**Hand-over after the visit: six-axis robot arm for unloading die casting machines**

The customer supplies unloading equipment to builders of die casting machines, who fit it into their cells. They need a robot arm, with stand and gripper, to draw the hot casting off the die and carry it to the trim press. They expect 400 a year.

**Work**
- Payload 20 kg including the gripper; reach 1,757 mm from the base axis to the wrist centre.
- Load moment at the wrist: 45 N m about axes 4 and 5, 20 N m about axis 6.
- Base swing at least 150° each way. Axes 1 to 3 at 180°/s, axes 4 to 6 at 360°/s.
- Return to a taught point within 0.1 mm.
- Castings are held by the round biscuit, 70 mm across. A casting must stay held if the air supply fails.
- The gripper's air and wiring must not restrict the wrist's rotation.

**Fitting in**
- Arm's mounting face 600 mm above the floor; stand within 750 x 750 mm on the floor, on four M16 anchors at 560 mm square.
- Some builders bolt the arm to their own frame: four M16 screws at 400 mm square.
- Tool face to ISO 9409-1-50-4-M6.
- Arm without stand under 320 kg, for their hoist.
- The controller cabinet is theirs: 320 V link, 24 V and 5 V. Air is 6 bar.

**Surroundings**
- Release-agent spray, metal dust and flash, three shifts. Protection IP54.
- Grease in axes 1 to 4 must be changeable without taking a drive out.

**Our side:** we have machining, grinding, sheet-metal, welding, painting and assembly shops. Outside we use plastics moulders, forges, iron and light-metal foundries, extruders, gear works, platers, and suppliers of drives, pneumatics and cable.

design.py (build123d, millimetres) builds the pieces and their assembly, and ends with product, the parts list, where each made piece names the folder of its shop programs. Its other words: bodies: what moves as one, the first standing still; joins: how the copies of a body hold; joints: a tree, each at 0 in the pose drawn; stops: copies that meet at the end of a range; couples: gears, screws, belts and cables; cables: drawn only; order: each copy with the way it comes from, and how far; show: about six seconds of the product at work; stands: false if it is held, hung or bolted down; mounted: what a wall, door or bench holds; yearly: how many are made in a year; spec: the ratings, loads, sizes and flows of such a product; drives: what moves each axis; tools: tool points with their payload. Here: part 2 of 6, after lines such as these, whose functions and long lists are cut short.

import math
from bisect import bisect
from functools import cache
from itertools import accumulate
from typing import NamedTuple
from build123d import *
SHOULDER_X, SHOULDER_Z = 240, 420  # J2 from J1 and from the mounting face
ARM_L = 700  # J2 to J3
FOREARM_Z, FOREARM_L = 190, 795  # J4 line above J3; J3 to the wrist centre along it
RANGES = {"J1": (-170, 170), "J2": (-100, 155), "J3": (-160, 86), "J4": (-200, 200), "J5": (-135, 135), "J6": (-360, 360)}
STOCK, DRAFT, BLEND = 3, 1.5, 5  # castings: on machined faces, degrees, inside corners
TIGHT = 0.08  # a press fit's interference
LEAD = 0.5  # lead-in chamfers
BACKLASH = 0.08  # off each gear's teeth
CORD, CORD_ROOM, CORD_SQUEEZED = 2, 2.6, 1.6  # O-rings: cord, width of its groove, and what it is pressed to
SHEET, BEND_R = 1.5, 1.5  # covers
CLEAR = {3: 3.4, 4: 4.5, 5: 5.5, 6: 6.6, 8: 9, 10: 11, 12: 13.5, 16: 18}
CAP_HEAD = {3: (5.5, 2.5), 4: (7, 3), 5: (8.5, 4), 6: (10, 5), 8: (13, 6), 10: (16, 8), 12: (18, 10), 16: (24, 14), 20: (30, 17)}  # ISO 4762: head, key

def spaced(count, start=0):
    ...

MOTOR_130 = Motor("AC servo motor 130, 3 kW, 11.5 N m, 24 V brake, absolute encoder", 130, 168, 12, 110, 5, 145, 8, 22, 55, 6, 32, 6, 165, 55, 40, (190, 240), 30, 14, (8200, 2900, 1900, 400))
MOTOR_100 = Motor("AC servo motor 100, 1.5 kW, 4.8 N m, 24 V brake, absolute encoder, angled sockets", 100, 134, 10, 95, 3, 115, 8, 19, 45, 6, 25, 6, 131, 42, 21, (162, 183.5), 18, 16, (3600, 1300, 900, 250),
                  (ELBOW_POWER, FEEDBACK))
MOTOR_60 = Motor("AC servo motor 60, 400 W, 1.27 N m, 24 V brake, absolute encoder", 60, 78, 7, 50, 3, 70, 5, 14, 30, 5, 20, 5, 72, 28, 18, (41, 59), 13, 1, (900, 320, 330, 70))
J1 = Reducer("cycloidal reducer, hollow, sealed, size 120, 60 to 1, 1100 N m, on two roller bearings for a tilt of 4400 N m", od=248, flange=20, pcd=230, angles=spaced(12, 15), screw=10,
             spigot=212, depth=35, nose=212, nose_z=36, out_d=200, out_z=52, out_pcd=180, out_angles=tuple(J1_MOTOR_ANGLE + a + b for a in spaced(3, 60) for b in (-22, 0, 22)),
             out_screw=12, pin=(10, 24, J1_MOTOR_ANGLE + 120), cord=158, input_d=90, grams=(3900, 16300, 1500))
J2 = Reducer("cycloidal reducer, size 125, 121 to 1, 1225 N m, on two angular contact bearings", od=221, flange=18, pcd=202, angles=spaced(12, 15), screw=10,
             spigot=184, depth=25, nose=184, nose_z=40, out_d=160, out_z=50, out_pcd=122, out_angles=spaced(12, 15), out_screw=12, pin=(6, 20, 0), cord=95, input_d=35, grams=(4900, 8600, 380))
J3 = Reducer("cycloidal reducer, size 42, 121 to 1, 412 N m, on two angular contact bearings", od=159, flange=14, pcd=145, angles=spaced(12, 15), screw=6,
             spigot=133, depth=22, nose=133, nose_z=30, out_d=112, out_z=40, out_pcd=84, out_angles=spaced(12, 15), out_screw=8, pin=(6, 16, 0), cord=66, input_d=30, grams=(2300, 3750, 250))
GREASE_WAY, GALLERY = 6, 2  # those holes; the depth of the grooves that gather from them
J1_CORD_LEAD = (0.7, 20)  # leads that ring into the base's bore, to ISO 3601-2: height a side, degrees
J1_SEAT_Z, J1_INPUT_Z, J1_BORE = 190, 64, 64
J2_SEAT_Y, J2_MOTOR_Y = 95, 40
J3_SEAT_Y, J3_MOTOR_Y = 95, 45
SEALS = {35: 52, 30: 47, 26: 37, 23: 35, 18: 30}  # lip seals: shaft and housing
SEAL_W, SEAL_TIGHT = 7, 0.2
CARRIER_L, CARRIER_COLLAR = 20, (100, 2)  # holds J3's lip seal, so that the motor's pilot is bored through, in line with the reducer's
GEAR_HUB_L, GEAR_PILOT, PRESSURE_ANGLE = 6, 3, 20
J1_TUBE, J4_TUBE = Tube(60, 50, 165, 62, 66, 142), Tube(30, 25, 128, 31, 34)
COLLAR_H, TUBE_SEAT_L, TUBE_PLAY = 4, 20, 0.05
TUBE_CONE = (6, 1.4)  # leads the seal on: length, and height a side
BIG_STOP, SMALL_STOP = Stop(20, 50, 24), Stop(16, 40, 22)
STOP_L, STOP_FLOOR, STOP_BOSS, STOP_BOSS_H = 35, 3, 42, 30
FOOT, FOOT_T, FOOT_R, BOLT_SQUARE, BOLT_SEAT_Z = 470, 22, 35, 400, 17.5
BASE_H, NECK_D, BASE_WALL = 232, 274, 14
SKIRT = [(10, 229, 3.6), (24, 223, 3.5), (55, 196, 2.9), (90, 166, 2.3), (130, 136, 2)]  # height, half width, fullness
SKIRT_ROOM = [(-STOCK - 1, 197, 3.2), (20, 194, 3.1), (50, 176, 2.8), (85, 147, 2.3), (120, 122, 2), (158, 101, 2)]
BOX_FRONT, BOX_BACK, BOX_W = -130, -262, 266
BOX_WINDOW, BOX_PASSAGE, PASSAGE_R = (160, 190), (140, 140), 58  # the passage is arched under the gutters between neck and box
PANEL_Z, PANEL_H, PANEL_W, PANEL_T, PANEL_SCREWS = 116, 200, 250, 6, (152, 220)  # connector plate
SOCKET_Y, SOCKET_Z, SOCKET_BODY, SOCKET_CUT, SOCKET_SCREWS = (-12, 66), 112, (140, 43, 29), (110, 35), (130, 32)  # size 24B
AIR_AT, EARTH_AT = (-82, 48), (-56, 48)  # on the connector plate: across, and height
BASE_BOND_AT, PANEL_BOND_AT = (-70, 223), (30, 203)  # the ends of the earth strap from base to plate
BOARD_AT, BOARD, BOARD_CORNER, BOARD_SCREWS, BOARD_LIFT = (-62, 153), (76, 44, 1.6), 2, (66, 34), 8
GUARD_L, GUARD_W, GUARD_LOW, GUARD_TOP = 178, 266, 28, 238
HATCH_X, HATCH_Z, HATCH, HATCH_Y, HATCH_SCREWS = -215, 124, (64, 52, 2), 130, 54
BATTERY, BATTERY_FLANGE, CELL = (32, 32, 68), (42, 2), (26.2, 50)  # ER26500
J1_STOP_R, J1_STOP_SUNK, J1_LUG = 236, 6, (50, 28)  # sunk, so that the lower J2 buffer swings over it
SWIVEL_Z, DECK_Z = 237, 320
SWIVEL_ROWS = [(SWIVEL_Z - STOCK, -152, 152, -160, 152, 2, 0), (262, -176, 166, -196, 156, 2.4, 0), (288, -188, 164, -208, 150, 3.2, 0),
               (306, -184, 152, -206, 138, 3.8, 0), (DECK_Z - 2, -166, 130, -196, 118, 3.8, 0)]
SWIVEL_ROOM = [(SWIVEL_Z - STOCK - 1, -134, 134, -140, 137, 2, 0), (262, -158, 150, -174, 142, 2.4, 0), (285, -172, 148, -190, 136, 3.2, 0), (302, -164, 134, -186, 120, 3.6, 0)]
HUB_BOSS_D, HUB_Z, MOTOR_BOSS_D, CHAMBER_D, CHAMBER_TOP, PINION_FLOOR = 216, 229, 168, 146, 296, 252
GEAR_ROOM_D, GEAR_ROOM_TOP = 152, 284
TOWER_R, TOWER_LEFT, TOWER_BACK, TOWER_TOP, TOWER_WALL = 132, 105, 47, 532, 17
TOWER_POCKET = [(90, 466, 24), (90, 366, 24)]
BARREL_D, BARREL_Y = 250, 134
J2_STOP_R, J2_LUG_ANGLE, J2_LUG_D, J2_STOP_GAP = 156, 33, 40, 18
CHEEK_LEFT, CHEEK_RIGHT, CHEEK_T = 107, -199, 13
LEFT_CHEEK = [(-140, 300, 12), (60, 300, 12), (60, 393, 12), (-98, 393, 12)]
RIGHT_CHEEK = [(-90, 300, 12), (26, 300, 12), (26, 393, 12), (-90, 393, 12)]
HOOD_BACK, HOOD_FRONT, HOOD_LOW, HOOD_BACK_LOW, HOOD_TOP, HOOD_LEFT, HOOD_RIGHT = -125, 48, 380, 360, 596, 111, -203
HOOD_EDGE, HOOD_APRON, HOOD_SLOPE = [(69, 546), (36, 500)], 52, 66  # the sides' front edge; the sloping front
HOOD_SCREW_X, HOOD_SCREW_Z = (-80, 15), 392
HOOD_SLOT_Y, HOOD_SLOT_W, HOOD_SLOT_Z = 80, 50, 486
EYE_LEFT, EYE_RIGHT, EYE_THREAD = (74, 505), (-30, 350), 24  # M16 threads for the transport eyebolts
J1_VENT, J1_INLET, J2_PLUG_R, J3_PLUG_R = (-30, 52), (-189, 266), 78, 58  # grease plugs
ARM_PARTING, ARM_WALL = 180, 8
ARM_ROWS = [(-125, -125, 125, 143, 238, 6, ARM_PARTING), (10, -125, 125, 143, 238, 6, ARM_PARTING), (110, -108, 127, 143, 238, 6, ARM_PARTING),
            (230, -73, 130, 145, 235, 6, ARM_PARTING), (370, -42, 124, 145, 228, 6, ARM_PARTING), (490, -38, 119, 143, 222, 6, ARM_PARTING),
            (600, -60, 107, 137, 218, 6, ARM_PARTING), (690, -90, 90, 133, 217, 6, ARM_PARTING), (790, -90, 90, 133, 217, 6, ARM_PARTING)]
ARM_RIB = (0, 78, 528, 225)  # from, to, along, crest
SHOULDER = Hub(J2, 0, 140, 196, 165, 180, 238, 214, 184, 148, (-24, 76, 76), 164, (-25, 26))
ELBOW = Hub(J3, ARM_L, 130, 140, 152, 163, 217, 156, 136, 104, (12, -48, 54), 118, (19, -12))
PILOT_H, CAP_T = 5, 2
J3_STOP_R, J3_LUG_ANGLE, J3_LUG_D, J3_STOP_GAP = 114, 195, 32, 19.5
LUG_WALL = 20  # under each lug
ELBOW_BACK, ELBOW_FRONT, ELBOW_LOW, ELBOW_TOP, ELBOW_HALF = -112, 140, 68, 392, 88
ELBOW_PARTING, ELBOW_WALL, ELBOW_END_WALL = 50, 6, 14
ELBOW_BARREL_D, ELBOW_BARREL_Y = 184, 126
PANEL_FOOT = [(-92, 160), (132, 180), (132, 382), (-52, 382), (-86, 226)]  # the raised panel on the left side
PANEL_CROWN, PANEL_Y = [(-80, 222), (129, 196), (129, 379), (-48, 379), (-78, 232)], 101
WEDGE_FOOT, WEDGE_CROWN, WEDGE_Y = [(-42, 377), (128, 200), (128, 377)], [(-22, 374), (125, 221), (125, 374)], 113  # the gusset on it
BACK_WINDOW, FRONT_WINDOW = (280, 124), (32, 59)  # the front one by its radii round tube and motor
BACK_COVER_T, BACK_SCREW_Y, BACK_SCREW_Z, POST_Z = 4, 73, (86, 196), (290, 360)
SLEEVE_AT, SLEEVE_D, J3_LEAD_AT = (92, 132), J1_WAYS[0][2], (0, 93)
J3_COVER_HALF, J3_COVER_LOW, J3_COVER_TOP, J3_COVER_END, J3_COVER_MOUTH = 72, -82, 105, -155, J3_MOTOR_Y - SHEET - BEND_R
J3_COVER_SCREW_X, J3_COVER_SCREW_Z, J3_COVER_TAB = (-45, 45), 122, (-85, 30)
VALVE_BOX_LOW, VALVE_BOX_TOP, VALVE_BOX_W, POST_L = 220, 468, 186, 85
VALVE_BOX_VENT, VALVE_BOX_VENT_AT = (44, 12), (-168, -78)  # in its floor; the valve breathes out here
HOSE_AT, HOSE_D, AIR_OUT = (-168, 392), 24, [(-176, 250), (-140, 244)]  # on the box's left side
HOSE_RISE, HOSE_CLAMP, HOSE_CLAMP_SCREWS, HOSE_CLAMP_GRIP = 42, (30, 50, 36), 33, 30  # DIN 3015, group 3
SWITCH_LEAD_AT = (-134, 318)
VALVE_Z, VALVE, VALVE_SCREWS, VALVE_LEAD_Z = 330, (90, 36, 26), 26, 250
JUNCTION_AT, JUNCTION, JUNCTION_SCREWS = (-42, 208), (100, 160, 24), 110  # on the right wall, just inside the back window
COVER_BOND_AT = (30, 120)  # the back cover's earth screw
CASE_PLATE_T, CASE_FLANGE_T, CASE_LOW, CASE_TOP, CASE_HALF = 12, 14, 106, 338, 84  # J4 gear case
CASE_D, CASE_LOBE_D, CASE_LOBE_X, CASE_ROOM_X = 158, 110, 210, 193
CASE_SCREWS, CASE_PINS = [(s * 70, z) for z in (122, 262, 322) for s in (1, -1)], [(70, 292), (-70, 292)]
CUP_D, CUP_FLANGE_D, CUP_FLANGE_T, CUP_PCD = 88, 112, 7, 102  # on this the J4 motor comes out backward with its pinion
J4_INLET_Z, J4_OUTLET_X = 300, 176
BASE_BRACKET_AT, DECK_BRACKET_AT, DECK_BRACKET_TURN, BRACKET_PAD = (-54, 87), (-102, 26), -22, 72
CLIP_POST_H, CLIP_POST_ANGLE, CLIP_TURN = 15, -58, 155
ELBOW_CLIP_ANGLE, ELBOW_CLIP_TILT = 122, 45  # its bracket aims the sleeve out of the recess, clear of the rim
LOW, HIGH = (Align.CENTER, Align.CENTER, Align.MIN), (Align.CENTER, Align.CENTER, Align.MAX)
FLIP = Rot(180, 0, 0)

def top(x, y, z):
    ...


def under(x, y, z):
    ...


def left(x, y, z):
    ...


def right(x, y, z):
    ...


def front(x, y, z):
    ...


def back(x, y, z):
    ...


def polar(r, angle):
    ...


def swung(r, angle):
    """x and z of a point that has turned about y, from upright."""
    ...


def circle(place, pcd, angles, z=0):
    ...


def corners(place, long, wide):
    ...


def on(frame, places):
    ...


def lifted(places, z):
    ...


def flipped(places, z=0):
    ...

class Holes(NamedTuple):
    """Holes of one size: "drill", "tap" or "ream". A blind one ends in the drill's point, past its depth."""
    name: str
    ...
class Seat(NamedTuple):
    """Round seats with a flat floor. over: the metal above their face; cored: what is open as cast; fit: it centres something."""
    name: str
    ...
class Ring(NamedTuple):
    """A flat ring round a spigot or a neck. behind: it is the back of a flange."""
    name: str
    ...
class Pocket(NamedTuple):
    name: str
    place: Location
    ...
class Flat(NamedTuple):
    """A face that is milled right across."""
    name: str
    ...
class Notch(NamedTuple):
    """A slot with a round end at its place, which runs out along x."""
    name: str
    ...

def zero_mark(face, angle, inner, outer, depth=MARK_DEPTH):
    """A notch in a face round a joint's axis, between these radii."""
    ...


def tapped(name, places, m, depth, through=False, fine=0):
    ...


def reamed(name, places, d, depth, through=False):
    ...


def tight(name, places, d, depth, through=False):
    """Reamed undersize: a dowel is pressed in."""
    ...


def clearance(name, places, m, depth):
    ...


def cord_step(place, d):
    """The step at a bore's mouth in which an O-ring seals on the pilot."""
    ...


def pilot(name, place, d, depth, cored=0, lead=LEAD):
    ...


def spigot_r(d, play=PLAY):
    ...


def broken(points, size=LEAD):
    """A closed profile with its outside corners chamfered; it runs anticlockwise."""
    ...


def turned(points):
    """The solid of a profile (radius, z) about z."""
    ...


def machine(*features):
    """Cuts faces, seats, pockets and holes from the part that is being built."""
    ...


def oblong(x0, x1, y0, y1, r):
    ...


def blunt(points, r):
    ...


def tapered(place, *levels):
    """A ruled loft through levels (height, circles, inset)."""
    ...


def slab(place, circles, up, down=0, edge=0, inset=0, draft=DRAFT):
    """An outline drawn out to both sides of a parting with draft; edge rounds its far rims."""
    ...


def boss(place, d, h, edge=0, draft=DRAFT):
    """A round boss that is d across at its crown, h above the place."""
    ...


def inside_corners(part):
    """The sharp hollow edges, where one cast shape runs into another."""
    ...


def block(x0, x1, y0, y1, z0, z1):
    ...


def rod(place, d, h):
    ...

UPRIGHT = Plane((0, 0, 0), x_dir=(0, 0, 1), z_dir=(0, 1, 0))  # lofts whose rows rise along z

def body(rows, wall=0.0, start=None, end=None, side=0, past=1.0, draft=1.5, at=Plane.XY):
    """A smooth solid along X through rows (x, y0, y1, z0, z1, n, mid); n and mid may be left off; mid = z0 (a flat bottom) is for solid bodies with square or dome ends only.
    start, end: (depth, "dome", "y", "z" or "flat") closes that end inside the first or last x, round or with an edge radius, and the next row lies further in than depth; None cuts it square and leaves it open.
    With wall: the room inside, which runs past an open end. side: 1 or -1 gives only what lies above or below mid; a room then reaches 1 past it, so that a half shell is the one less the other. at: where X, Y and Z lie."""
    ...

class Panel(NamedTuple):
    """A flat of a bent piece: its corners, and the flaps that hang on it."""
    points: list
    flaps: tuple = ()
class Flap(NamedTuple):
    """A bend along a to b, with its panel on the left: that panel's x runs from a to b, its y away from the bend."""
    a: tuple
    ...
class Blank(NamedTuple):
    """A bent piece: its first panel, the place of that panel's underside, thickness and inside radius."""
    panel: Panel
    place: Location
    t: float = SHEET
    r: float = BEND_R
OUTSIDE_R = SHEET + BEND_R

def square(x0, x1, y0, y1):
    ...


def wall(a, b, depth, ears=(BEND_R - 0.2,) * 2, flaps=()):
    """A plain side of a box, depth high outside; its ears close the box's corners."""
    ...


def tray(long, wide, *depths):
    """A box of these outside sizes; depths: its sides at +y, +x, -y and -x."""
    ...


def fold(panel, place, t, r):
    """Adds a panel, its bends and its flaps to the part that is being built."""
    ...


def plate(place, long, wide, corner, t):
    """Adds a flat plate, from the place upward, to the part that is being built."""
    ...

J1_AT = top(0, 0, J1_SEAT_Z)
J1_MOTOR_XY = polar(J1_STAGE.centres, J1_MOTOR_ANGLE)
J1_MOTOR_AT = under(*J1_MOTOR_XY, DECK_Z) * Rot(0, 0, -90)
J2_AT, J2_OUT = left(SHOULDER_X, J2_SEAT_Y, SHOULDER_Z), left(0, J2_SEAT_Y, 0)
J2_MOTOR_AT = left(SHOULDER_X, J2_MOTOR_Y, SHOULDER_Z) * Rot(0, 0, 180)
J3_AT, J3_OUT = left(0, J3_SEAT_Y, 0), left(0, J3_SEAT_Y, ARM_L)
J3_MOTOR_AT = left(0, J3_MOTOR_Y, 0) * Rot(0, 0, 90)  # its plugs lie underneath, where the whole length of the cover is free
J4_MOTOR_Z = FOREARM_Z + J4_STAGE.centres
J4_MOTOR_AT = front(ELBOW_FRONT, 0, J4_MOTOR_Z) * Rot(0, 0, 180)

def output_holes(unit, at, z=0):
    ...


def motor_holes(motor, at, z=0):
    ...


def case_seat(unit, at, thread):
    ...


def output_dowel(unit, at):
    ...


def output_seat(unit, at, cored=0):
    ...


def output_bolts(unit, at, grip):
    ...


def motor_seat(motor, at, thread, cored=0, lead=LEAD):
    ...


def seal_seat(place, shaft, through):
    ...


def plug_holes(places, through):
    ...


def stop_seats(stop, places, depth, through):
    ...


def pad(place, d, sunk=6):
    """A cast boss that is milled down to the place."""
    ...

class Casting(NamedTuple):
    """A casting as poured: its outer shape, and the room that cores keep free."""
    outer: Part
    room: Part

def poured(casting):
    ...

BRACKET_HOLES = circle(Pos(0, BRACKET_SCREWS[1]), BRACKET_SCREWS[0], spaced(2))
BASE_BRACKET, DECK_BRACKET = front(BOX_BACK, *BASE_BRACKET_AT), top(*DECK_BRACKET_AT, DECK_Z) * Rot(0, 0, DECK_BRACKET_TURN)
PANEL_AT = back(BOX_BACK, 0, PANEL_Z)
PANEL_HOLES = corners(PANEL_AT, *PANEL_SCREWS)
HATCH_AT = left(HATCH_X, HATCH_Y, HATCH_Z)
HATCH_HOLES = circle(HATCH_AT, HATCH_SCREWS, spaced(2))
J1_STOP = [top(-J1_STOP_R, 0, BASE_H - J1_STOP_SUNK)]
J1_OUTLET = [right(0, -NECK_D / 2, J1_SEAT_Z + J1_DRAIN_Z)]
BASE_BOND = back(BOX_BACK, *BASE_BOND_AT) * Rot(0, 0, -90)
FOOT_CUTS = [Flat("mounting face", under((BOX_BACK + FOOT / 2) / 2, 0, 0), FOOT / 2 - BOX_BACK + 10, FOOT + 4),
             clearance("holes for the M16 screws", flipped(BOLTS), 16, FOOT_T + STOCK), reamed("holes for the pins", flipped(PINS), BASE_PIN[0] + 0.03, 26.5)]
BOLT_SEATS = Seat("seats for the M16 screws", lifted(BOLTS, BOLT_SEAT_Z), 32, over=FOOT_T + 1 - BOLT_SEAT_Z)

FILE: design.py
NECK_CUTS = [
    Seat("rim", [top(0, 0, BASE_H)], NECK_D + 4, over=STOCK, cored=J1.od - 2 * STOCK),
    Seat("seat for the reducer", [J1_AT], J1.od + 2, over=BASE_H - J1_SEAT_Z, cored=J1.spigot - 2 * STOCK),
    *case_seat(J1, J1_AT, 19),
    Seat("seat for the stop, open to the back", J1_STOP, BIG_STOP.d + 12, over=J1_STOP_SUNK),
    tapped("thread for the stop", J1_STOP, BIG_STOP.screw, STOP_BOSS_H + 1, True),
    zero_mark(top(0, 0, BASE_H), 90, J1.od / 2 - 2, NECK_D / 2),
]
CORD_LEAD_AT = J1_AT * Pos(0, 0, -CORD_ROOM)
CORD_LEAD_CONE = [(J1.spigot / 2, -J1_CORD_LEAD[0] / math.tan(math.radians(J1_CORD_LEAD[1]))), (J1.spigot / 2 + J1_CORD_LEAD[0], 0)]
BOX_CUTS = [
    Flat("face for the connector plate", back(BOX_BACK, 0, BASE_H / 2), BASE_H + 10, BOX_W + 20),
    tapped("threads for the connector plate", PANEL_HOLES, 5, 10),
    tapped("thread for the earth strap", [BASE_BOND], 6, 10),
    Pocket("recess for the hatch", HATCH_AT, HATCH[0] + 2, HATCH[1] + 2, 6, 0, 8),
    Pocket("step for the battery box", HATCH_AT, BATTERY_FLANGE[0] + 0.4, BATTERY_FLANGE[0] + 0.4, 6, BATTERY_FLANGE[1]),
    Pocket("window for the battery box", HATCH_AT, BATTERY[0] + 1, BATTERY[1] + 1, 6, BASE_WALL),
    tapped("threads for the hatch", HATCH_HOLES, 4, 7),
    Seat("seat for the grease outlet", J1_OUTLET, 18, over=STOCK),
    Holes("way from the reducer's drain", J1_OUTLET, GREASE_WAY, (NECK_D - J1.spigot) / 2 + 1),  # the O-ring passes its inner edge, which is rounded by hand
    tapped("thread for the grease outlet", J1_OUTLET, 10, 10, fine=1),
]


def skirt(rows):
    return body([(z, -half, half, -half, half, n, 0) for z, half, n in rows], draft=0, at=UPRIGHT)


@cache
def base_casting():
    parting, box_h, half = top(0, 0, -STOCK), BASE_H - 2 + STOCK, BOX_W / 2
    with BuildPart() as outer:
        add(slab(parting, oblong(BOX_BACK - 40, BOX_FRONT, -half, half, 14), box_h, edge=8, inset=-box_h * math.tan(math.radians(DRAFT))))
        split(bisect_by=Plane.YZ.offset(BOX_BACK - STOCK))
        add(slab(parting, oblong(-FOOT / 2, FOOT / 2, -FOOT / 2, FOOT / 2, FOOT_R), FOOT_T + STOCK, edge=4))
        add(skirt(SKIRT))
        add(boss(parting, NECK_D, BASE_H + 2 * STOCK))
        fillet(inside_corners(outer.part), 3)
    with BuildPart() as room:
        add(skirt(SKIRT_ROOM))
        add(rod(top(0, 0, J1_SEAT_Z - J1.depth - 15), J1.spigot - 2 * STOCK, 60))
        add(rod(top(0, 0, J1_SEAT_Z + STOCK), J1.od + 2 - 2 * STOCK, BASE_H - J1_SEAT_Z + 2))
        add(slab(top(0, 0, BASE_WALL), oblong(BOX_BACK + BASE_WALL, BOX_FRONT - BASE_WALL, BASE_WALL - half, half - BASE_WALL, 10), BASE_H - 2 * BASE_WALL - 6, edge=6, draft=0))
        add(slab(back(-90, 0, BASE_WALL + 4 + BOX_PASSAGE[0] / 2), oblong(-BOX_PASSAGE[0] / 2, BOX_PASSAGE[0] / 2 - 20, -BOX_PASSAGE[1] / 2, BOX_PASSAGE[1] / 2, PASSAGE_R), 70, draft=0))
        add(slab(PANEL_AT, oblong(-BOX_WINDOW[0] / 2, BOX_WINDOW[0] / 2, -BOX_WINDOW[1] / 2, BOX_WINDOW[1] / 2, 12), STOCK + 2, BASE_WALL + 2, draft=0))
        add(rod(J1_STOP[0] * FLIP, STOP_BOSS, STOP_BOSS_H), mode=Mode.SUBTRACT)
    return Casting(outer.part, room.part)


def make_base():
    with BuildPart() as base:
        poured(base_casting())
        machine(*FOOT_CUTS, BOLT_SEATS, *NECK_CUTS, *BOX_CUTS)
        add(CORD_LEAD_AT * turned([(0, 0), (0, CORD_LEAD_CONE[0][1]), *CORD_LEAD_CONE]), mode=Mode.SUBTRACT)
    return base.part


PANEL_OUT = BOX_BACK - PANEL_T
SOCKETS = [back(PANEL_OUT, y, SOCKET_Z) for y in SOCKET_Y]
SOCKET_HOLES = [hole for socket in SOCKETS for hole in corners(socket, *SOCKET_SCREWS)]
AIR_INLET, EARTH = back(PANEL_OUT, *AIR_AT), back(PANEL_OUT, *EARTH_AT)
PANEL_BOND = back(PANEL_OUT, *PANEL_BOND_AT) * Rot(0, 0, 90)
BOARD_ON = front(BOX_BACK, *BOARD_AT)
BOARD_HOLES = corners(BOARD_ON, *BOARD_SCREWS)
PANEL_THREADS = [tapped("threads for the sockets", SOCKET_HOLES, 4, PANEL_T, True), tapped("thread for the air inlet", [AIR_INLET], 12, PANEL_T, True, fine=1.5),
                 tapped("thread for the earth screw", [EARTH], 8, PANEL_T, True), tapped("threads for the board's spacers", flipped(BOARD_HOLES, -PANEL_T), 3, PANEL_T, True),
                 tapped("threads for the bracket", flipped(on(BASE_BRACKET, BRACKET_HOLES), -PANEL_T), 6, PANEL_T, True), tapped("thread for the earth strap", [PANEL_BOND], 6, PANEL_T, True)]


def connector_plate_blank():
    with BuildPart() as blank:
        plate(PANEL_AT, PANEL_H, PANEL_W, 6, PANEL_T)
        machine(clearance("screw holes", lifted(PANEL_HOLES, PANEL_T), 5, PANEL_T), *[Pocket("socket window", socket, *SOCKET_CUT, 2, PANEL_T) for socket in SOCKETS])
    return blank.part


def make_connector_plate():
    with BuildPart() as panel:
        add(connector_plate_blank())
        machine(*PANEL_THREADS)
    return panel.part


def guard_blank():
    long, half, depth = GUARD_L - OUTSIDE_R, GUARD_W / 2 - OUTSIDE_R, GUARD_TOP - GUARD_LOW
    start, end = GUARD_TOP - OUTSIDE_R - PANEL_Z - PANEL_H / 2, depth - OUTSIDE_R
    tab = Panel(square(0, end - start, 0, half - PANEL_SCREWS[1] / 2 + 12))
    sides = (wall((0, half), (long, half), depth, (0, 0), (Flap((long, end), (long, start), tab),)), wall((long, -half), (0, -half), depth, (0, 0), (Flap((0, start), (0, end), tab),)))
    return Blank(Panel(square(0, long, -half, half), sides), under(PANEL_OUT - GUARD_L, 0, GUARD_TOP))


def make_connector_guard():
    with BuildPart() as guard:
        fold(*guard_blank())
        machine(clearance("screw holes", lifted(PANEL_HOLES, PANEL_T + SHEET), 6, SHEET))
    return guard.part


def make_battery_hatch():
    with BuildPart() as hatch:
        plate(HATCH_AT, *HATCH[:2], 5, HATCH[2])
        machine(clearance("screw holes", lifted(HATCH_HOLES, HATCH[2]), 4, HATCH[2]))
    return hatch.part


def make_battery_board():
    with BuildPart() as board:
        plate(Pos(), *BOARD[:2], BOARD_CORNER, BOARD[2])
        machine(Holes("screw holes", corners(Pos(0, 0, BOARD[2]), *BOARD_SCREWS), 3.2, BOARD[2]))
    return board.part


# ======== Swivel base

J2_STOP_XZ = [(SHOULDER_X + x, SHOULDER_Z + z) for x, z in (swung(J2_STOP_R, J2_LUG_ANGLE + end + way * J2_STOP_GAP) for end, way in zip(RANGES["J2"], (-1, 1)))]
J2_STOPS = [left(x, TOWER_LEFT + 1, z) for x, z in J2_STOP_XZ]
TOWER = [(SHOULDER_X, SHOULDER_Z, TOWER_R), (TOWER_BACK + 26, TOWER_TOP - 26, 26), (TOWER_BACK + 26, DECK_Z - 30, 26), (*J2_STOP_XZ[1], STOP_BOSS / 2 + 3)]
TOWER_ROOM = [(SHOULDER_X, SHOULDER_Z, TOWER_R), (TOWER_BACK + 36, TOWER_TOP - 50, 36), (TOWER_BACK + 36, DECK_Z + 30, 36)]
HOOD_HOLES = [left(x, HOOD_LEFT - SHEET, HOOD_SCREW_Z) for x in HOOD_SCREW_X] + [right(x, HOOD_RIGHT + SHEET, HOOD_SCREW_Z) for x in HOOD_SCREW_X]
J1_PLUGS = [top(*J1_VENT, DECK_Z), right(J1_MOTOR_XY[0], *J1_INLET)]
RIGHT_EYE = right(EYE_RIGHT[0], CHEEK_RIGHT + CHEEK_T - EYE_THREAD, EYE_RIGHT[1])
J2_PLUGS = circle(J2_MOTOR_AT * FLIP, 2 * J2_PLUG_R, [90])
J2_SEAL_AT = J2_MOTOR_AT * Pos(0, 0, MOTOR_130.shoulder) * FLIP
J2_FLOOR = J2_SEAT_Y - J2.depth - STOCK


def hood_seats(places):
    return [Seat("pads for the hood", places, 20, over=STOCK), tapped("threads for the hood", places, 5, 10)]


SWIVEL_CUTS = [
    Seat("hub's end", [under(0, 0, HUB_Z)], HUB_BOSS_D + 2 * STOCK, over=STOCK, cored=CHAMBER_D),
    Ring("underside", under(0, 0, SWIVEL_Z), HUB_BOSS_D, 340, SWIVEL_Z - HUB_Z),
    pilot("pilot for the output", under(0, 0, HUB_Z), J1.out_d, J1_SEAT_Z + J1.out_z - HUB_Z, CHAMBER_D),
    Seat("room for the centre gear", [under(0, 0, J1_SEAT_Z + J1.out_z)], GEAR_ROOM_D, GEAR_ROOM_TOP - J1_SEAT_Z - J1.out_z, cored=CHAMBER_D),
    output_dowel(J1, J1_AT),
    tapped("threads for the output's screws", flipped(output_holes(J1, J1_AT)), J1.out_screw, 26),
    Seat("pad for the J1 motor", [J1_MOTOR_AT * FLIP], MOTOR_BOSS_D, over=STOCK, cored=MOTOR_130.pilot - 2 * STOCK),
    *motor_seat(MOTOR_130, J1_MOTOR_AT, 15, MOTOR_130.pilot - 2 * STOCK, lead=0),
    cord_step(J1_MOTOR_AT * FLIP, MOTOR_130.pilot),
    Seat("pad for the cable tube", [top(0, 0, DECK_Z)], J1_TUBE.collar + 8, over=STOCK, cored=J1_TUBE.seat - 2 * STOCK),
    pilot("bore for the cable tube", under(0, 0, CHAMBER_TOP - 1), J1_TUBE.seat, DECK_Z - CHAMBER_TOP + 2, J1_TUBE.seat - 2 * STOCK, lead=0),
    Seat("mouth for the cable tube", [top(0, 0, DECK_Z)], J1_TUBE.seat + 0.5, 1, cored=J1_TUBE.seat, lead=LEAD),
    Seat("pad for the bracket", [DECK_BRACKET], BRACKET_PAD + 2, over=STOCK),
    tapped("threads for the bracket", on(DECK_BRACKET, BRACKET_HOLES), 6, 10),
    Seat("pad for the vent plug", J1_PLUGS[:1], 22, over=STOCK),
    plug_holes(J1_PLUGS[:1], DECK_Z - CHAMBER_TOP),
    Seat("barrel's rim", [left(SHOULDER_X, BARREL_Y, SHOULDER_Z)], BARREL_D + 4, over=STOCK, cored=J2.od - 2 * STOCK),
    Seat("seat for the J2 reducer", [J2_AT], J2.od + 2, over=BARREL_Y - J2_SEAT_Y, cored=J2.spigot - 2 * STOCK - 2),
    *case_seat(J2, J2_AT, 20),
    *stop_seats(BIG_STOP, J2_STOPS[:1], STOP_BOSS_H + 2, True),
    *stop_seats(BIG_STOP, J2_STOPS[1:], STOP_L + 1, False),
    zero_mark(under(0, 0, SWIVEL_Z), -90, NECK_D / 2 - 3, SWIVEL_ROWS[0][4] + 1),
    zero_mark(left(SHOULDER_X, BARREL_Y, SHOULDER_Z), 0, J2.od / 2 - 2, BARREL_D / 2),
    *hood_seats(HOOD_HOLES[:2]),
    tapped("thread for the left eyebolt", [left(EYE_LEFT[0], TOWER_LEFT, EYE_LEFT[1])], 16, 28),
]
MOTOR_SIDE_CUTS = [
    Seat("pad for the J2 motor", [J2_MOTOR_AT * FLIP], MOTOR_BOSS_D + 10, over=STOCK),
    *motor_seat(MOTOR_130, J2_MOTOR_AT, 15),
    *seal_seat(J2_SEAL_AT, J2.input_d, J2_FLOOR - J2_MOTOR_Y - MOTOR_130.shoulder + 1),
    plug_holes(J2_PLUGS, J2_FLOOR - J2_MOTOR_Y + 1),
    *hood_seats(HOOD_HOLES[2:]),
    Seat("pad for the right eyebolt", [RIGHT_EYE], 36, over=STOCK),
    tapped("thread for the right eyebolt", [RIGHT_EYE], 16, EYE_THREAD, True),
    Seat("seat for the grease inlet", J1_PLUGS[1:], 18, over=16),
    plug_holes(J1_PLUGS[1:], J1_MOTOR_XY[1] - J1_INLET[0] - MOTOR_130.pilot / 2 + STOCK + 1),
]


def reducer_well(unit, at, rim):
    """The stepped well that is cast for a reducer's case, from the barrel's rim down."""
    wide, narrow = unit.od / 2 + 1 - STOCK, unit.spigot / 2 - STOCK
    return at * turned([(0, -unit.depth - STOCK), (narrow - 1, -unit.depth - STOCK), (narrow, STOCK), (wide - 1.5, STOCK), (wide, rim + STOCK + 1), (0, rim + STOCK + 1)])


@cache
def swivel_casting():
    parting = right(0, 0, 0)
    with BuildPart() as outer:
        add([body(SWIVEL_ROWS, at=UPRIGHT), rod(top(0, 0, HUB_Z - STOCK), HUB_BOSS_D + 4, 15)])
        add(slab(parting, TOWER, 0, TOWER_LEFT, edge=6))
        add(boss(left(SHOULDER_X, TOWER_LEFT - 10, SHOULDER_Z), BARREL_D, BARREL_Y + STOCK - TOWER_LEFT + 10))
        add(slab(left(0, CHEEK_LEFT - CHEEK_T, 0), [(x, -z, r) for x, z, r in LEFT_CHEEK[::-1]], CHEEK_T, edge=3))
        add(slab(right(0, CHEEK_RIGHT + CHEEK_T, 0), RIGHT_CHEEK, CHEEK_T, edge=3))
        add(slab(parting, oblong(J1_STOP_R - J1_LUG[0] / 2, J1_STOP_R + J1_LUG[0] / 2, SWIVEL_Z - 2, DECK_Z - 18, 8), J1_LUG[1] / 2, J1_LUG[1] / 2, edge=3))  # meets the J1 stop
        add([boss(J1_MOTOR_AT * FLIP * Pos(0, 0, -8), MOTOR_BOSS_D - 4, 8 + STOCK), pad(top(0, 0, DECK_Z), J1_TUBE.collar + 6), pad(J1_PLUGS[0], 20), pad(DECK_BRACKET, BRACKET_PAD)])
        add([pad(place, CAP_HEAD[BIG_STOP.screw][0] + 2, 3) for place in J2_STOPS] + [pad(place, 17) for place in HOOD_HOLES] + [pad(RIGHT_EYE, 34, CHEEK_T)])
        add(reducer_well(J2, J2_AT, BARREL_Y - J2_SEAT_Y), mode=Mode.SUBTRACT)
    with BuildPart() as room:
        add(body(SWIVEL_ROOM, draft=0, at=UPRIGHT))
        add([rod(top(0, 0, SWIVEL_Z - 10), HUB_BOSS_D + 4, 100), rod(top(*J1_MOTOR_XY, PINION_FLOOR - 10), MOTOR_BOSS_D, 100)], mode=Mode.SUBTRACT)
        add(rod(top(0, 0, HUB_Z - STOCK - 1), CHAMBER_D, CHAMBER_TOP - HUB_Z + STOCK + 1))
        add(rod(top(0, 0, CHAMBER_TOP - 1), J1_TUBE.seat - 2 * STOCK, DECK_Z - CHAMBER_TOP + 6))
        add(rod(top(*J1_MOTOR_XY, PINION_FLOOR), MOTOR_130.pilot - 2 * STOCK, DECK_Z - PINION_FLOOR + 5))
        add(slab(right(0, -1, 0), TOWER_ROOM, 0, J2_MOTOR_Y - 1, edge=5, inset=TOWER_WALL))
        add(slab(right(0, 30, 0), TOWER_POCKET, 0, TOWER_LEFT - STOP_BOSS_H - 30, edge=5))
    return Casting(outer.part, room.part)


def make_swivel_base():
    with BuildPart() as swivel:
        poured(swivel_casting())
        machine(*SWIVEL_CUTS, *MOTOR_SIDE_CUTS)
    return swivel.part


def hood_blank():
    long, half, ear = HOOD_FRONT - HOOD_BACK - 2 * OUTSIDE_R, (HOOD_LEFT - HOOD_RIGHT) / 2 - OUTSIDE_R, BEND_R - 0.2
    edge = [(HOOD_FRONT - OUTSIDE_R, HOOD_TOP - OUTSIDE_R), *HOOD_EDGE, (HOOD_EDGE[-1][0], HOOD_LOW), (HOOD_BACK + OUTSIDE_R - ear, HOOD_LOW), (HOOD_BACK + OUTSIDE_R - ear, HOOD_TOP - OUTSIDE_R)]
    side = [(x - HOOD_BACK - OUTSIDE_R, HOOD_TOP - OUTSIDE_R - z) for x, z in edge]
    flaps = (Flap((long, half), (long, -half), Panel(square(-ear, 2 * half + ear, 0, HOOD_APRON)), HOOD_SLOPE), wall((0, -half), (0, half), HOOD_TOP - HOOD_BACK_LOW),
             Flap((0, half), (long, half), Panel(side)), Flap((long, -half), (0, -half), Panel([(long - x, y) for x, y in side[::-1]])))
    return Blank(Panel(square(0, long, -half, half), flaps), under(HOOD_BACK + OUTSIDE_R, (HOOD_LEFT + HOOD_RIGHT) / 2, HOOD_TOP))


def make_motor_hood():
    with BuildPart() as hood:
        fold(*hood_blank())
        machine(clearance("screw holes", lifted(HOOD_HOLES, SHEET), 6, SHEET),
                Pocket("slot for the harness", back(HOOD_BACK, HOOD_SLOT_Y + 10, HOOD_BACK_LOW), 2 * (HOOD_SLOT_Z - HOOD_BACK_LOW) + HOOD_SLOT_W, HOOD_SLOT_W + 20, 8, SHEET))
    return hood.part


def tube_profile(t):
    """A cable tube that hangs from its collar at z = 0; its seat is pressed in, and the rest passes through a seal."""
    bore, run, seat = t.bore / 2, (t.d - TUBE_PLAY) / 2, (t.seat + TIGHT) / 2
    long, high = TUBE_CONE
    cone = [(run - high - 0.2, -t.length), (run - high, 0.2 - t.length), (run, long - t.length)]
    return broken([(bore, -t.length), *cone, (run, -TUBE_SEAT_L - 3), (seat, -TUBE_SEAT_L), (seat, 0), (t.collar / 2, 0), (t.collar / 2, COLLAR_H), (bore, COLLAR_H)])


def tube_groove(t):
    """Its floor's diameter, and where it begins and ends."""
    return t.d - 3, -t.groove - CORD_ROOM, -t.groove


def make_cable_tube(t):
    with BuildPart() as tube:
        add(turned(tube_profile(t)))
        if t.groove:
            floor, low, high = tube_groove(t)
            add(turned(square(floor / 2, t.d, low, high)), mode=Mode.SUBTRACT)
    return tube.part


# ======== Gears


def teeth(module, count):
    """The outline of an involute gear, with a tooth on x."""
    pitch = module * count / 2
    base, root, tip = pitch * math.cos(math.radians(PRESSURE_ANGLE)), pitch - 1.25 * module, pitch + module
    involute = lambda r: math.degrees(math.tan(a := math.acos(min(base / r, 1))) - a)
    half = lambda r: math.degrees((math.pi * module / 2 - BACKLASH) / (2 * pitch)) + involute(pitch) - involute(r)
    with BuildSketch() as gear:
        with BuildLine():
            for a in spaced(count):
                for side in (-1, 1):
                    ThreePointArc(*[polar(r, a + side * half(r)) for r in (root, pitch, tip)])
                ThreePointArc(*[polar(tip, a + side * half(tip)) for side in (-1, 0, 1)])
                Line(polar(root, a + half(root)), polar(root, a + 360 / count - half(root)))
        make_face()
    return gear.sketch


def keyway_top(motor):
    return motor.shaft / 2 + motor.key / 2 - 0.2  # DIN 6885


def keyway(motor, z0, z1):
    return block(0, keyway_top(motor), -motor.key / 2, motor.key / 2, z0, z1)


def wheel_profile(s):
    tip, seat, face = s.module * (s.wheel + 2) / 2, s.unit.input_d / 2, GEAR_HUB_L - GEAR_PILOT
    return broken([(seat, -GEAR_PILOT), (s.hub / 2, -GEAR_PILOT), (s.hub / 2, face - 1), (s.hub / 2 + 1, face), (tip, face), (tip, face + s.width), (s.bore / 2, face + s.width), (s.bore / 2, 0), (seat, 0)])


def wheel_holes(s):
    grip = GEAR_HUB_L - GEAR_PILOT + s.width
    return clearance("screw holes", circle(Pos(), s.pcd, spaced(6), grip), s.screw, grip)


def pinion_profile(s):
    tip, start, bore = s.module * (s.pinion + 2) / 2, s.pinion_l - s.width - 2, s.motor.shaft / 2
    d, _, sunk = s.washer
    end = [(d / 2 + 0.5, s.pinion_l), (d / 2 + 0.5, s.pinion_l - sunk), (bore, s.pinion_l - sunk)] if sunk else [(bore, s.pinion_l)]
    return broken([(bore, 0), (s.pinion_hub / 2, 0), (s.pinion_hub / 2, start - 1), (s.pinion_hub / 2 + 1, start), (tip, start), (tip, s.pinion_l), *end])


def make_centre_gear(s):
    with BuildPart() as gear:
        add(turned(wheel_profile(s)))
        extrude(teeth(s.module, s.wheel), amount=2 * s.width, both=True, mode=Mode.INTERSECT)
        machine(wheel_holes(s))
    return gear.part


def make_pinion(s):
    with BuildPart() as pinion:
        add(turned(pinion_profile(s)))
        extrude(teeth(s.module, s.pinion), amount=s.pinion_l + 1, both=True, mode=Mode.INTERSECT)
        add(keyway(s.motor, 0, s.pinion_l), mode=Mode.SUBTRACT)
    return pinion.part


def make_pinion_washer(s):
    with BuildPart() as washer:
        Cylinder(s.washer[0] / 2, s.washer[1], align=LOW)
        Hole(CLEAR[s.motor.end_screw] / 2)
    return washer.part


# ======== Upper arm

HUB_OUT = {SHOULDER: J2_OUT, ELBOW: J3_OUT}
CLIP_POST = circle(left(0, SHOULDER.ledge, 0), SHOULDER.cap_pcd, [CLIP_POST_ANGLE])
ELBOW_POST = circle(left(0, ELBOW.ledge, ARM_L), ELBOW.cap_pcd, [ELBOW_CLIP_ANGLE])
ARM_BOND = left(0, SHOULDER.floor, 0) * Rot(0, 0, 90)


def cap_holes(hub):
    return circle(left(0, hub.ledge, hub.z), hub.cap_pcd, spaced(3, math.copysign(90, hub.window[1])))


def hub_outlet(hub, y):
    return left(hub.outlet[0], y, hub.z + hub.outlet[1])

def inner_side(hub):
    at = HUB_OUT[hub]
    return [Seat("hub face", [right(0, hub.face, hub.z)], hub.boss + 4, over=STOCK), *output_seat(hub.unit, at), output_bolts(hub.unit, at, hub.floor - hub.face - PILOT_H + STOCK),
            Seat("room for the spent grease", [right(0, hub.face + PILOT_H, hub.z)], hub.unit.cord - 6, GALLERY),
            zero_mark(right(0, hub.face, hub.z), 180 * (hub is ELBOW), hub.unit.out_d / 2 + 6, hub.boss / 2)]


def cap_seat(hub):
    outlet = [hub_outlet(hub, hub.floor)]
    return [Seat("ledge for the cap", [left(0, hub.ledge, hub.z)], hub.throat - 2, over=STOCK, cored=hub.well), tapped("threads for the cap", cap_holes(hub), 4, 8),
            Seat("seat for the grease outlet", outlet, 20, over=STOCK), plug_holes(outlet, hub.floor - hub.face - PILOT_H - GALLERY)]


HUB_FACES = inner_side(SHOULDER) + inner_side(ELBOW)
CAP_SEATS = [*cap_seat(SHOULDER), *cap_seat(ELBOW), tapped("threads for the clips", CLIP_POST + ELBOW_POST, 6, 10),
             Seat("seat for the earth lug", [ARM_BOND * Pos(-10, 0)], 36, over=STOCK), tapped("thread for the earth screw", [ARM_BOND], 6, 10)]
SCREW_SEATS = [Seat("seats for the output's screws", output_holes(hub.unit, at, hub.floor - hub.face - PILOT_H), CAP_HEAD[hub.unit.out_screw][0] + 2, over=STOCK) for hub, at in HUB_OUT.items()]


def recess(hub):
    """The dish in a hub, through which the screws and the harness go in."""
    well, throat = hub.well / 2, hub.throat / 2
    return left(0, 0, hub.z) * turned([(0, hub.floor + 2), (well, hub.floor + 2), (well, hub.ledge + 2), (throat, hub.ledge + 2), (hub.mouth / 2, hub.rim + 1), (0, hub.rim + 1)])


def lug_root(hub, r, angle):
    x, z = swung(r, angle)
    return right(x, hub.face + STOCK + LUG_WALL, hub.z + z)


LUGS = [(lug_root(SHOULDER, J2_STOP_R, J2_LUG_ANGLE), J2_LUG_D, TOWER_LEFT + 8), (lug_root(ELBOW, J3_STOP_R, J3_LUG_ANGLE), J3_LUG_D, ELBOW_HALF + 8)]  # root, diameter, crown


@cache
def arm_casting():
    with BuildPart() as outer:
        add(body(ARM_ROWS, start=(-ARM_ROWS[0][0], "z"), end=(ARM_ROWS[-1][0] - ARM_L, "z"), at=UPRIGHT))
        add([boss(right(0, ARM_PARTING - 10, hub.z), hub.boss, ARM_PARTING - 10 - hub.face + STOCK) for hub in HUB_OUT])
        add([boss(root, d, root.position.Y - crown, edge=3, draft=3) for root, d, crown in LUGS])
        start, end, along, crest = ARM_RIB
        add(slab(left(0, crest - 16, along), [(start, 0, 7), (end, 0, 7)], 16, edge=2, draft=12))
    with BuildPart() as room:
        add(body(ARM_ROWS[1:-1], ARM_WALL, at=UPRIGHT))
        add([boss(right(0, hub.rim + 10, hub.z), hub.throat, hub.rim - hub.face + 20, draft=13) for hub in HUB_OUT], mode=Mode.SUBTRACT)
        add([rod(right(0, hub.ledge, hub.z), hub.boss + 6, 60) for hub in HUB_OUT] + [rod(root, d + 32, LUG_WALL) for root, d, _ in LUGS], mode=Mode.SUBTRACT)
        for hub in HUB_OUT:
            x, z, d = hub.window
            way = math.copysign(1, z)
            add(slab(right(0, hub.ledge - 8, hub.z), [(x, z, d / 2), (x / 2, z + way * 50, d / 2)], 0, hub.rim - hub.ledge - ARM_WALL + 2, edge=8, draft=0))
            add(recess(hub))
    return Casting(outer.part, room.part)


def make_upper_arm():
    with BuildPart() as arm:
        poured(arm_casting())
        machine(*HUB_FACES, *CAP_SEATS, *SCREW_SEATS)
    return arm.part


def make_hub_cap(hub):
    with BuildPart() as cap:
        with Locations(left(0, hub.ledge, hub.z)):
            Cylinder(hub.throat / 2 - 2, CAP_T, align=LOW)
        x, z, d = hub.window
        machine(Holes("notch for the harness", [left(x, hub.ledge + CAP_T, hub.z + z)], d, CAP_T), clearance("screw holes", lifted(cap_holes(hub), CAP_T), 4, CAP_T))
        machine(Notch("way to the grease outlet", hub_outlet(hub, hub.ledge + CAP_T) * Rot(0, 0, math.copysign(90, -z)), abs(z - hub.outlet[1]), 20, CAP_T))
        machine(clearance("hole for the clip's post", lifted(CLIP_POST if hub is SHOULDER else ELBOW_POST, CAP_T), 6, CAP_T))
    return cap.part


# ======== Elbow

J3_STOP_XZ = [swung(J3_STOP_R, J3_LUG_ANGLE - end + way * J3_STOP_GAP) for end, way in zip(RANGES["J3"], (1, -1))]
J3_STOPS = [left(x, ELBOW_HALF + 2, z) for x, z in J3_STOP_XZ]
J3_PLUGS = circle(J3_MOTOR_AT * FLIP, 2 * J3_PLUG_R, [90])
J3_SEAL_AT = J3_MOTOR_AT * Pos(0, 0, MOTOR_100.shoulder) * FLIP
J3_FLOOR = J3_SEAT_Y - J3.depth - STOCK
J3_COVER_Y = -ELBOW_HALF - 2
J3_COVER_HOLES = [right(x, J3_COVER_Y, J3_COVER_SCREW_Z) for x in J3_COVER_SCREW_X] + [right(J3_COVER_TAB[0], J3_MOTOR_Y, J3_COVER_TAB[1])]
J3_LEAD = right(J3_LEAD_AT[0], 1.5 - ELBOW_HALF, J3_LEAD_AT[1])
CARRIER_SEAT = J3_SEAL_AT * under(0, 0, -CARRIER_L)
JUNCTION_ON = left(JUNCTION_AT[0], ELBOW_WALL - ELBOW_HALF, JUNCTION_AT[1])
JUNCTION_HOLES = circle(right(JUNCTION_AT[0], J3_COVER_Y, JUNCTION_AT[1]), JUNCTION_SCREWS, spaced(2, 90))
SLEEVE_GLAND = left(SLEEVE_AT[0], ELBOW_HALF + 4, SLEEVE_AT[1])
BACK_HOLES = [back(ELBOW_BACK, side * BACK_SCREW_Y, z) for z in BACK_SCREW_Z for side in (1, -1)]
POST_HOLES = [back(ELBOW_BACK, side * BACK_SCREW_Y, z) for z in POST_Z for side in (1, -1)]
CASE_HOLES = [front(ELBOW_FRONT, y, z) for y, z in CASE_SCREWS]
CASE_DOWELS = [front(ELBOW_FRONT, y, z) for y, z in CASE_PINS]
ELBOW_MIDDLE = (ELBOW_LOW + ELBOW_TOP) / 2
ELBOW_CUTS = [
    Flat("back face", back(ELBOW_BACK, 0, ELBOW_MIDDLE), ELBOW_TOP - ELBOW_LOW + 10, 2 * ELBOW_HALF + 10),
    tapped("threads for the back cover", BACK_HOLES + POST_HOLES, 5, 10),
    Flat("face for the gear case", front(ELBOW_FRONT, 0, ELBOW_MIDDLE), ELBOW_TOP - ELBOW_LOW + 10, 2 * ELBOW_HALF + 10),
    tapped("threads for the gear case", CASE_HOLES, 8, ELBOW_END_WALL, True),
    tight("holes for the dowels", CASE_DOWELS, 8, 9.5),
    Seat("barrel's rim", [left(0, ELBOW_BARREL_Y, 0)], ELBOW_BARREL_D + 4, over=STOCK, cored=J3.od - 2 * STOCK),
    Seat("seat for the J3 reducer", [J3_AT], J3.od + 2, over=ELBOW_BARREL_Y - J3_SEAT_Y, cored=J3.spigot - 2 * STOCK - 2),
    *case_seat(J3, J3_AT, 18),
    Seat("seat for the seal carrier", [CARRIER_SEAT], CARRIER_COLLAR[0] + 2, over=2),
    pilot("bore for the seal carrier and the motor", CARRIER_SEAT, MOTOR_100.pilot, CARRIER_L + MOTOR_100.shoulder + STOCK),
    zero_mark(left(0, ELBOW_BARREL_Y, 0), 180, J3.od / 2 - 2, ELBOW_BARREL_D / 2),
    *stop_seats(SMALL_STOP, J3_STOPS, ELBOW_HALF + 2 - J3_MOTOR_Y, True),
    Seat("pad for the gland", [SLEEVE_GLAND], 50, over=STOCK),
    tapped("thread for the gland", [SLEEVE_GLAND], 36, ELBOW_WALL + 4, True, fine=1.5),
    Seat("pad for the J3 motor", [J3_MOTOR_AT * FLIP], MOTOR_100.corner + 1, over=STOCK),
    Seat("mouth for the motor", [J3_MOTOR_AT * FLIP], MOTOR_100.pilot + 0.3, LEAD, cored=MOTOR_100.pilot, lead=0.3),
    tapped("threads for the motor", flipped(motor_holes(MOTOR_100, J3_MOTOR_AT)), MOTOR_100.screw, 17),
    plug_holes(J3_PLUGS, J3_FLOOR - J3_MOTOR_Y + 1),
    Seat("pads for the motor cover", J3_COVER_HOLES, 22, over=STOCK),
    tapped("threads for the motor cover", J3_COVER_HOLES[:2], 5, ELBOW_WALL + 2, True),
    tapped("thread for the motor cover's tab", J3_COVER_HOLES[2:], 5, 10),
    Seat("seat for the J3 leads' bush", [J3_LEAD], 33, over=2),
    tapped("thread for the J3 leads' bush", [J3_LEAD], 25, ELBOW_WALL + 1, True, fine=1.5),
    Seat("pads for the junction block's screws", JUNCTION_HOLES, 16, over=STOCK),
    clearance("holes for the junction block's screws", JUNCTION_HOLES, 5, ELBOW_WALL + 2),
]


def facet(foot, crown, y0, y1, inset=0):
    return tapered(right(0, 0, 0), (-y1, blunt(crown, inset + 3), inset), (-y0, blunt(foot, inset + 3), inset))


@cache
def elbow_casting():
    parting, up, down = right(0, ELBOW_PARTING, 0), ELBOW_PARTING + ELBOW_HALF, ELBOW_HALF - ELBOW_PARTING
    barrel = ELBOW_BARREL_D / 2
    with BuildPart() as outer:
        add(slab(parting, oblong(ELBOW_BACK - 30, ELBOW_FRONT + 30, ELBOW_LOW, ELBOW_TOP, 14), up, down, edge=8))
        add(block(ELBOW_BACK - STOCK, ELBOW_FRONT + STOCK, -200, 200, 0, 500), mode=Mode.INTERSECT)
        add(slab(parting, [(0, 0, barrel + 5), (*J3_STOP_XZ[1], STOP_BOSS / 2 + 2), (ELBOW_FRONT - 22, ELBOW_LOW + 20, 18), (ELBOW_BACK + 24, ELBOW_LOW + 20, 18)], ELBOW_PARTING - J3_MOTOR_Y - 1, down - 1, edge=3))
        fillet([edge for edge in inside_corners(outer.part) if edge.center().Y < ELBOW_PARTING + 10], BLEND)
        add([boss(left(0, ELBOW_PARTING + 10, 0), ELBOW_BARREL_D, ELBOW_BARREL_Y + STOCK - ELBOW_PARTING - 10), pad(J3_MOTOR_AT * FLIP, MOTOR_100.corner - 1, 3)])
        add([facet(PANEL_FOOT, PANEL_CROWN, ELBOW_HALF - 1, PANEL_Y), facet(WEDGE_FOOT, WEDGE_CROWN, PANEL_Y - 1, WEDGE_Y)])
        add([pad(place, CAP_HEAD[SMALL_STOP.screw][0] + 4, 5) for place in J3_STOPS] + [pad(place, 14, 4) for place in JUNCTION_HOLES] + [pad(place, 20, 4) for place in J3_COVER_HOLES] + [pad(SLEEVE_GLAND, 48)])
        add(reducer_well(J3, J3_AT, ELBOW_BARREL_Y - J3_SEAT_Y), mode=Mode.SUBTRACT)
    with BuildPart() as room:
        inside = oblong(ELBOW_BACK + ELBOW_END_WALL, ELBOW_FRONT - ELBOW_END_WALL, ELBOW_LOW + ELBOW_WALL + 4, ELBOW_TOP - ELBOW_WALL - 4, 8)
        add(slab(right(0, 0, 0), inside, ELBOW_HALF - ELBOW_WALL, ELBOW_HALF - ELBOW_WALL, edge=4, draft=0))
        add([rod(left(0, J3_MOTOR_Y + 1, 0), ELBOW_BARREL_D + 8, 60), rod(J3_STOPS[0] * FLIP, STOP_BOSS, STOP_BOSS_H + 2)], mode=Mode.SUBTRACT)
        add(slab(back(ELBOW_BACK, 0, ELBOW_MIDDLE), oblong(-BACK_WINDOW[0] / 2, BACK_WINDOW[0] / 2, -BACK_WINDOW[1] / 2, BACK_WINDOW[1] / 2, 16), STOCK + 2, ELBOW_END_WALL + 2, draft=0))
        add(slab(back(ELBOW_FRONT, 0, 0), [(FOREARM_Z, 0, FRONT_WINDOW[0]), (J4_MOTOR_Z, 0, FRONT_WINDOW[1])], ELBOW_END_WALL + 2, STOCK + 2, draft=0))
    return Casting(outer.part, room.part)


def make_elbow_housing():
    with BuildPart() as elbow:
        poured(elbow_casting())
        machine(*ELBOW_CUTS)
    return elbow.part


def carrier_profile():
    way, seal, seat, (collar, high) = (J3.input_d + 5) / 2, SEALS[J3.input_d] / 2, (MOTOR_100.pilot + TIGHT) / 2, CARRIER_COLLAR
    return broken([(way, -CARRIER_L - high), (collar / 2, -CARRIER_L - high), (collar / 2, -CARRIER_L), (seat, -CARRIER_L), (seat, 0), (seal, 0), (seal, -SEAL_W - 0.5), (way, -SEAL_W - 0.5)])


def make_j3_seal_carrier():
    with BuildPart() as carrier:
        add(turned(carrier_profile()))
    return carrier.part


# The back cover, like the base's connector plate and hatch, is laid in sealant, which is not drawn
BACK_OUT = ELBOW_BACK - BACK_COVER_T
VALVE_ON, COVER_BOND = back(BACK_OUT, 0, VALVE_Z), front(ELBOW_BACK, *COVER_BOND_AT)
VALVE_HOLES = circle(VALVE_ON, VALVE_SCREWS, spaced(2))
VALVE_LEAD = back(BACK_OUT, 0, VALVE_LEAD_Z)
BACK_COVER_THREADS = [tapped("threads for the valve", VALVE_HOLES, 4, BACK_COVER_T, True), tapped("thread for the gland", [VALVE_LEAD], 20, BACK_COVER_T, True, fine=1.5),
                      tapped("thread for the earth screw", flipped([COVER_BOND], -BACK_COVER_T), 6, BACK_COVER_T, True)]


def back_cover_blank():
    low, high = ELBOW_LOW + 4, VALVE_BOX_TOP - OUTSIDE_R
    with BuildPart() as blank:
        plate(back(ELBOW_BACK, 0, (low + high) / 2), high - low, 2 * ELBOW_HALF, 8, BACK_COVER_T)
        machine(clearance("screw holes", lifted(BACK_HOLES + POST_HOLES, BACK_COVER_T), 5, BACK_COVER_T))
    return blank.part


def make_back_cover():
    with BuildPart() as cover:
        add(back_cover_blank())
        machine(*BACK_COVER_THREADS)
    return cover.part


VALVE_BOX = Blank(tray(VALVE_BOX_TOP - VALVE_BOX_LOW, VALVE_BOX_W, *[POST_L + 1] * 4), front(BACK_OUT - POST_L - SHEET, 0, (VALVE_BOX_TOP + VALVE_BOX_LOW) / 2))
HOSE_CLAMP_ON = left(HOSE_AT[0], VALVE_BOX_W / 2, HOSE_AT[1]) * Rot(0, 0, -HOSE_RISE)
HOSE_CLAMP_HOLES = circle(Pos(), HOSE_CLAMP_SCREWS, spaced(2, 90))
SWITCH_GLAND = left(SWITCH_LEAD_AT[0], VALVE_BOX_W / 2, SWITCH_LEAD_AT[1])
AIR_OUTLETS = [left(x, VALVE_BOX_W / 2, z) for x, z in AIR_OUT]


def make_valve_box():
    with BuildPart() as box:
        fold(*VALVE_BOX)
        machine(clearance("screw holes", lifted(POST_HOLES, BACK_COVER_T + POST_L + SHEET), 5, SHEET),
                clearance("holes for the hose's clamp", on(HOSE_CLAMP_ON, HOSE_CLAMP_HOLES), 6, SHEET), Holes("holes for the air outlets and the gland", AIR_OUTLETS + [SWITCH_GLAND], 12.5, SHEET),
                Pocket("vent", under(*VALVE_BOX_VENT_AT, VALVE_BOX_LOW), *VALVE_BOX_VENT, 3, SHEET))
    return box.part


def j3_cover_side(inset):
    """The cover's outline from the side, as (down, left): it steps up beside the housing."""
    low, high, end, step = -J3_COVER_LOW - inset, -J3_COVER_TOP + inset, J3_COVER_END + inset, J3_COVER_Y - OUTSIDE_R
    return [(low, J3_COVER_MOUTH), (2 - ELBOW_LOW, J3_COVER_MOUTH), (2 - ELBOW_LOW, step), (high, step), (high, end), (low, end)]


def j3_cover_blank():
    mouth, _, _, step, high, low = side = j3_cover_side(OUTSIDE_R)
    depth, ear = 2 * J3_COVER_HALF - SHEET, BEND_R - 0.2
    roof, start = math.dist(high, step), 8
    flange = Flap((roof, depth - OUTSIDE_R), (roof, start), Panel(square(0, depth - OUTSIDE_R - start, 0, J3_COVER_SCREW_Z - J3_COVER_TOP + 10)), -90)
    x, z = J3_COVER_TAB
    tab = Flap((-z - 20, J3_COVER_MOUTH), (20 - z, J3_COVER_MOUTH), Panel(square(0, 40, 0, 8 - x - J3_COVER_HALF)), -90)
    return Blank(Panel(side, (tab, wall(mouth, low, depth, (0, ear)), wall(low, high, depth), wall(high, step, depth, (ear, 0), (flange,)))), front(-J3_COVER_HALF, 0, 0))


def make_j3_cover():
    with BuildPart() as cover:
        fold(*j3_cover_blank())
        machine(clearance("screw holes", lifted(J3_COVER_HOLES, SHEET), 6, SHEET))
    return cover.part


def make_j3_cover_front():
    with BuildPart() as side:
        with BuildSketch(Plane(front(J3_COVER_HALF - SHEET, 0, 0))) as shape:
            Polygon(*j3_cover_side(0), align=None)
            fillet(shape.vertices().group_by(Axis.Y)[0], OUTSIDE_R)
        extrude(amount=SHEET)
    return side.part


# ======== J4 gear case

CASE_X = ELBOW_FRONT + CASE_PLATE_T
CASE_MIDDLE = (CASE_LOW + CASE_TOP) / 2
J4_SEAL_AT = back(ELBOW_FRONT, 0, FOREARM_Z)  # the seal goes on last, over the tube's cone, in sight of the back window
J4_PLUGS = [front(CASE_LOBE_X - 2, 0, J4_INLET_Z), under(J4_OUTLET_X, 0, FOREARM_Z - CASE_D / 2 + 2)]
CUP_HOLES = flipped(circle(Pos(), CUP_PCD, spaced(4, 45)))
CUP_PROFILE = broken([(MOTOR_60.corner / 2 + 1.5, -CUP_FLANGE_T), (CUP_FLANGE_D / 2, -CUP_FLANGE_T), (CUP_FLANGE_D / 2, 0), (spigot_r(CUP_D), 0), (spigot_r(CUP_D), CASE_PLATE_T),
                      (MOTOR_60.pilot / 2, CASE_PLATE_T), (MOTOR_60.pilot / 2, 0), (MOTOR_60.corner / 2 + 1.5, 0)])
CUP_CUTS = [clearance("screw holes", lifted(CUP_HOLES, CUP_FLANGE_T), 5, CUP_FLANGE_T), tapped("threads for the motor", flipped(motor_holes(MOTOR_60, Pos())), MOTOR_60.screw, 8.5)]
# Liquid gasket closes the plate's two faces and the motor's flange; it is not drawn
MOTOR_PLATE_CUTS = [
    pilot("bore for the motor's cup", J4_MOTOR_AT * FLIP, CUP_D, CASE_PLATE_T + 0.5, lead=0),
    cord_step(J4_MOTOR_AT * FLIP, CUP_D),
    tapped("threads for the motor's cup", on(J4_MOTOR_AT, CUP_HOLES), 5, 8.5),
    reamed("holes for the dowels", flipped(CASE_DOWELS), 8, CASE_PLATE_T, True),
    clearance("screw holes", flipped(CASE_HOLES), 8, CASE_PLATE_T),
    *seal_seat(J4_SEAL_AT, J4_TUBE.d, CASE_PLATE_T + 0.5),
]
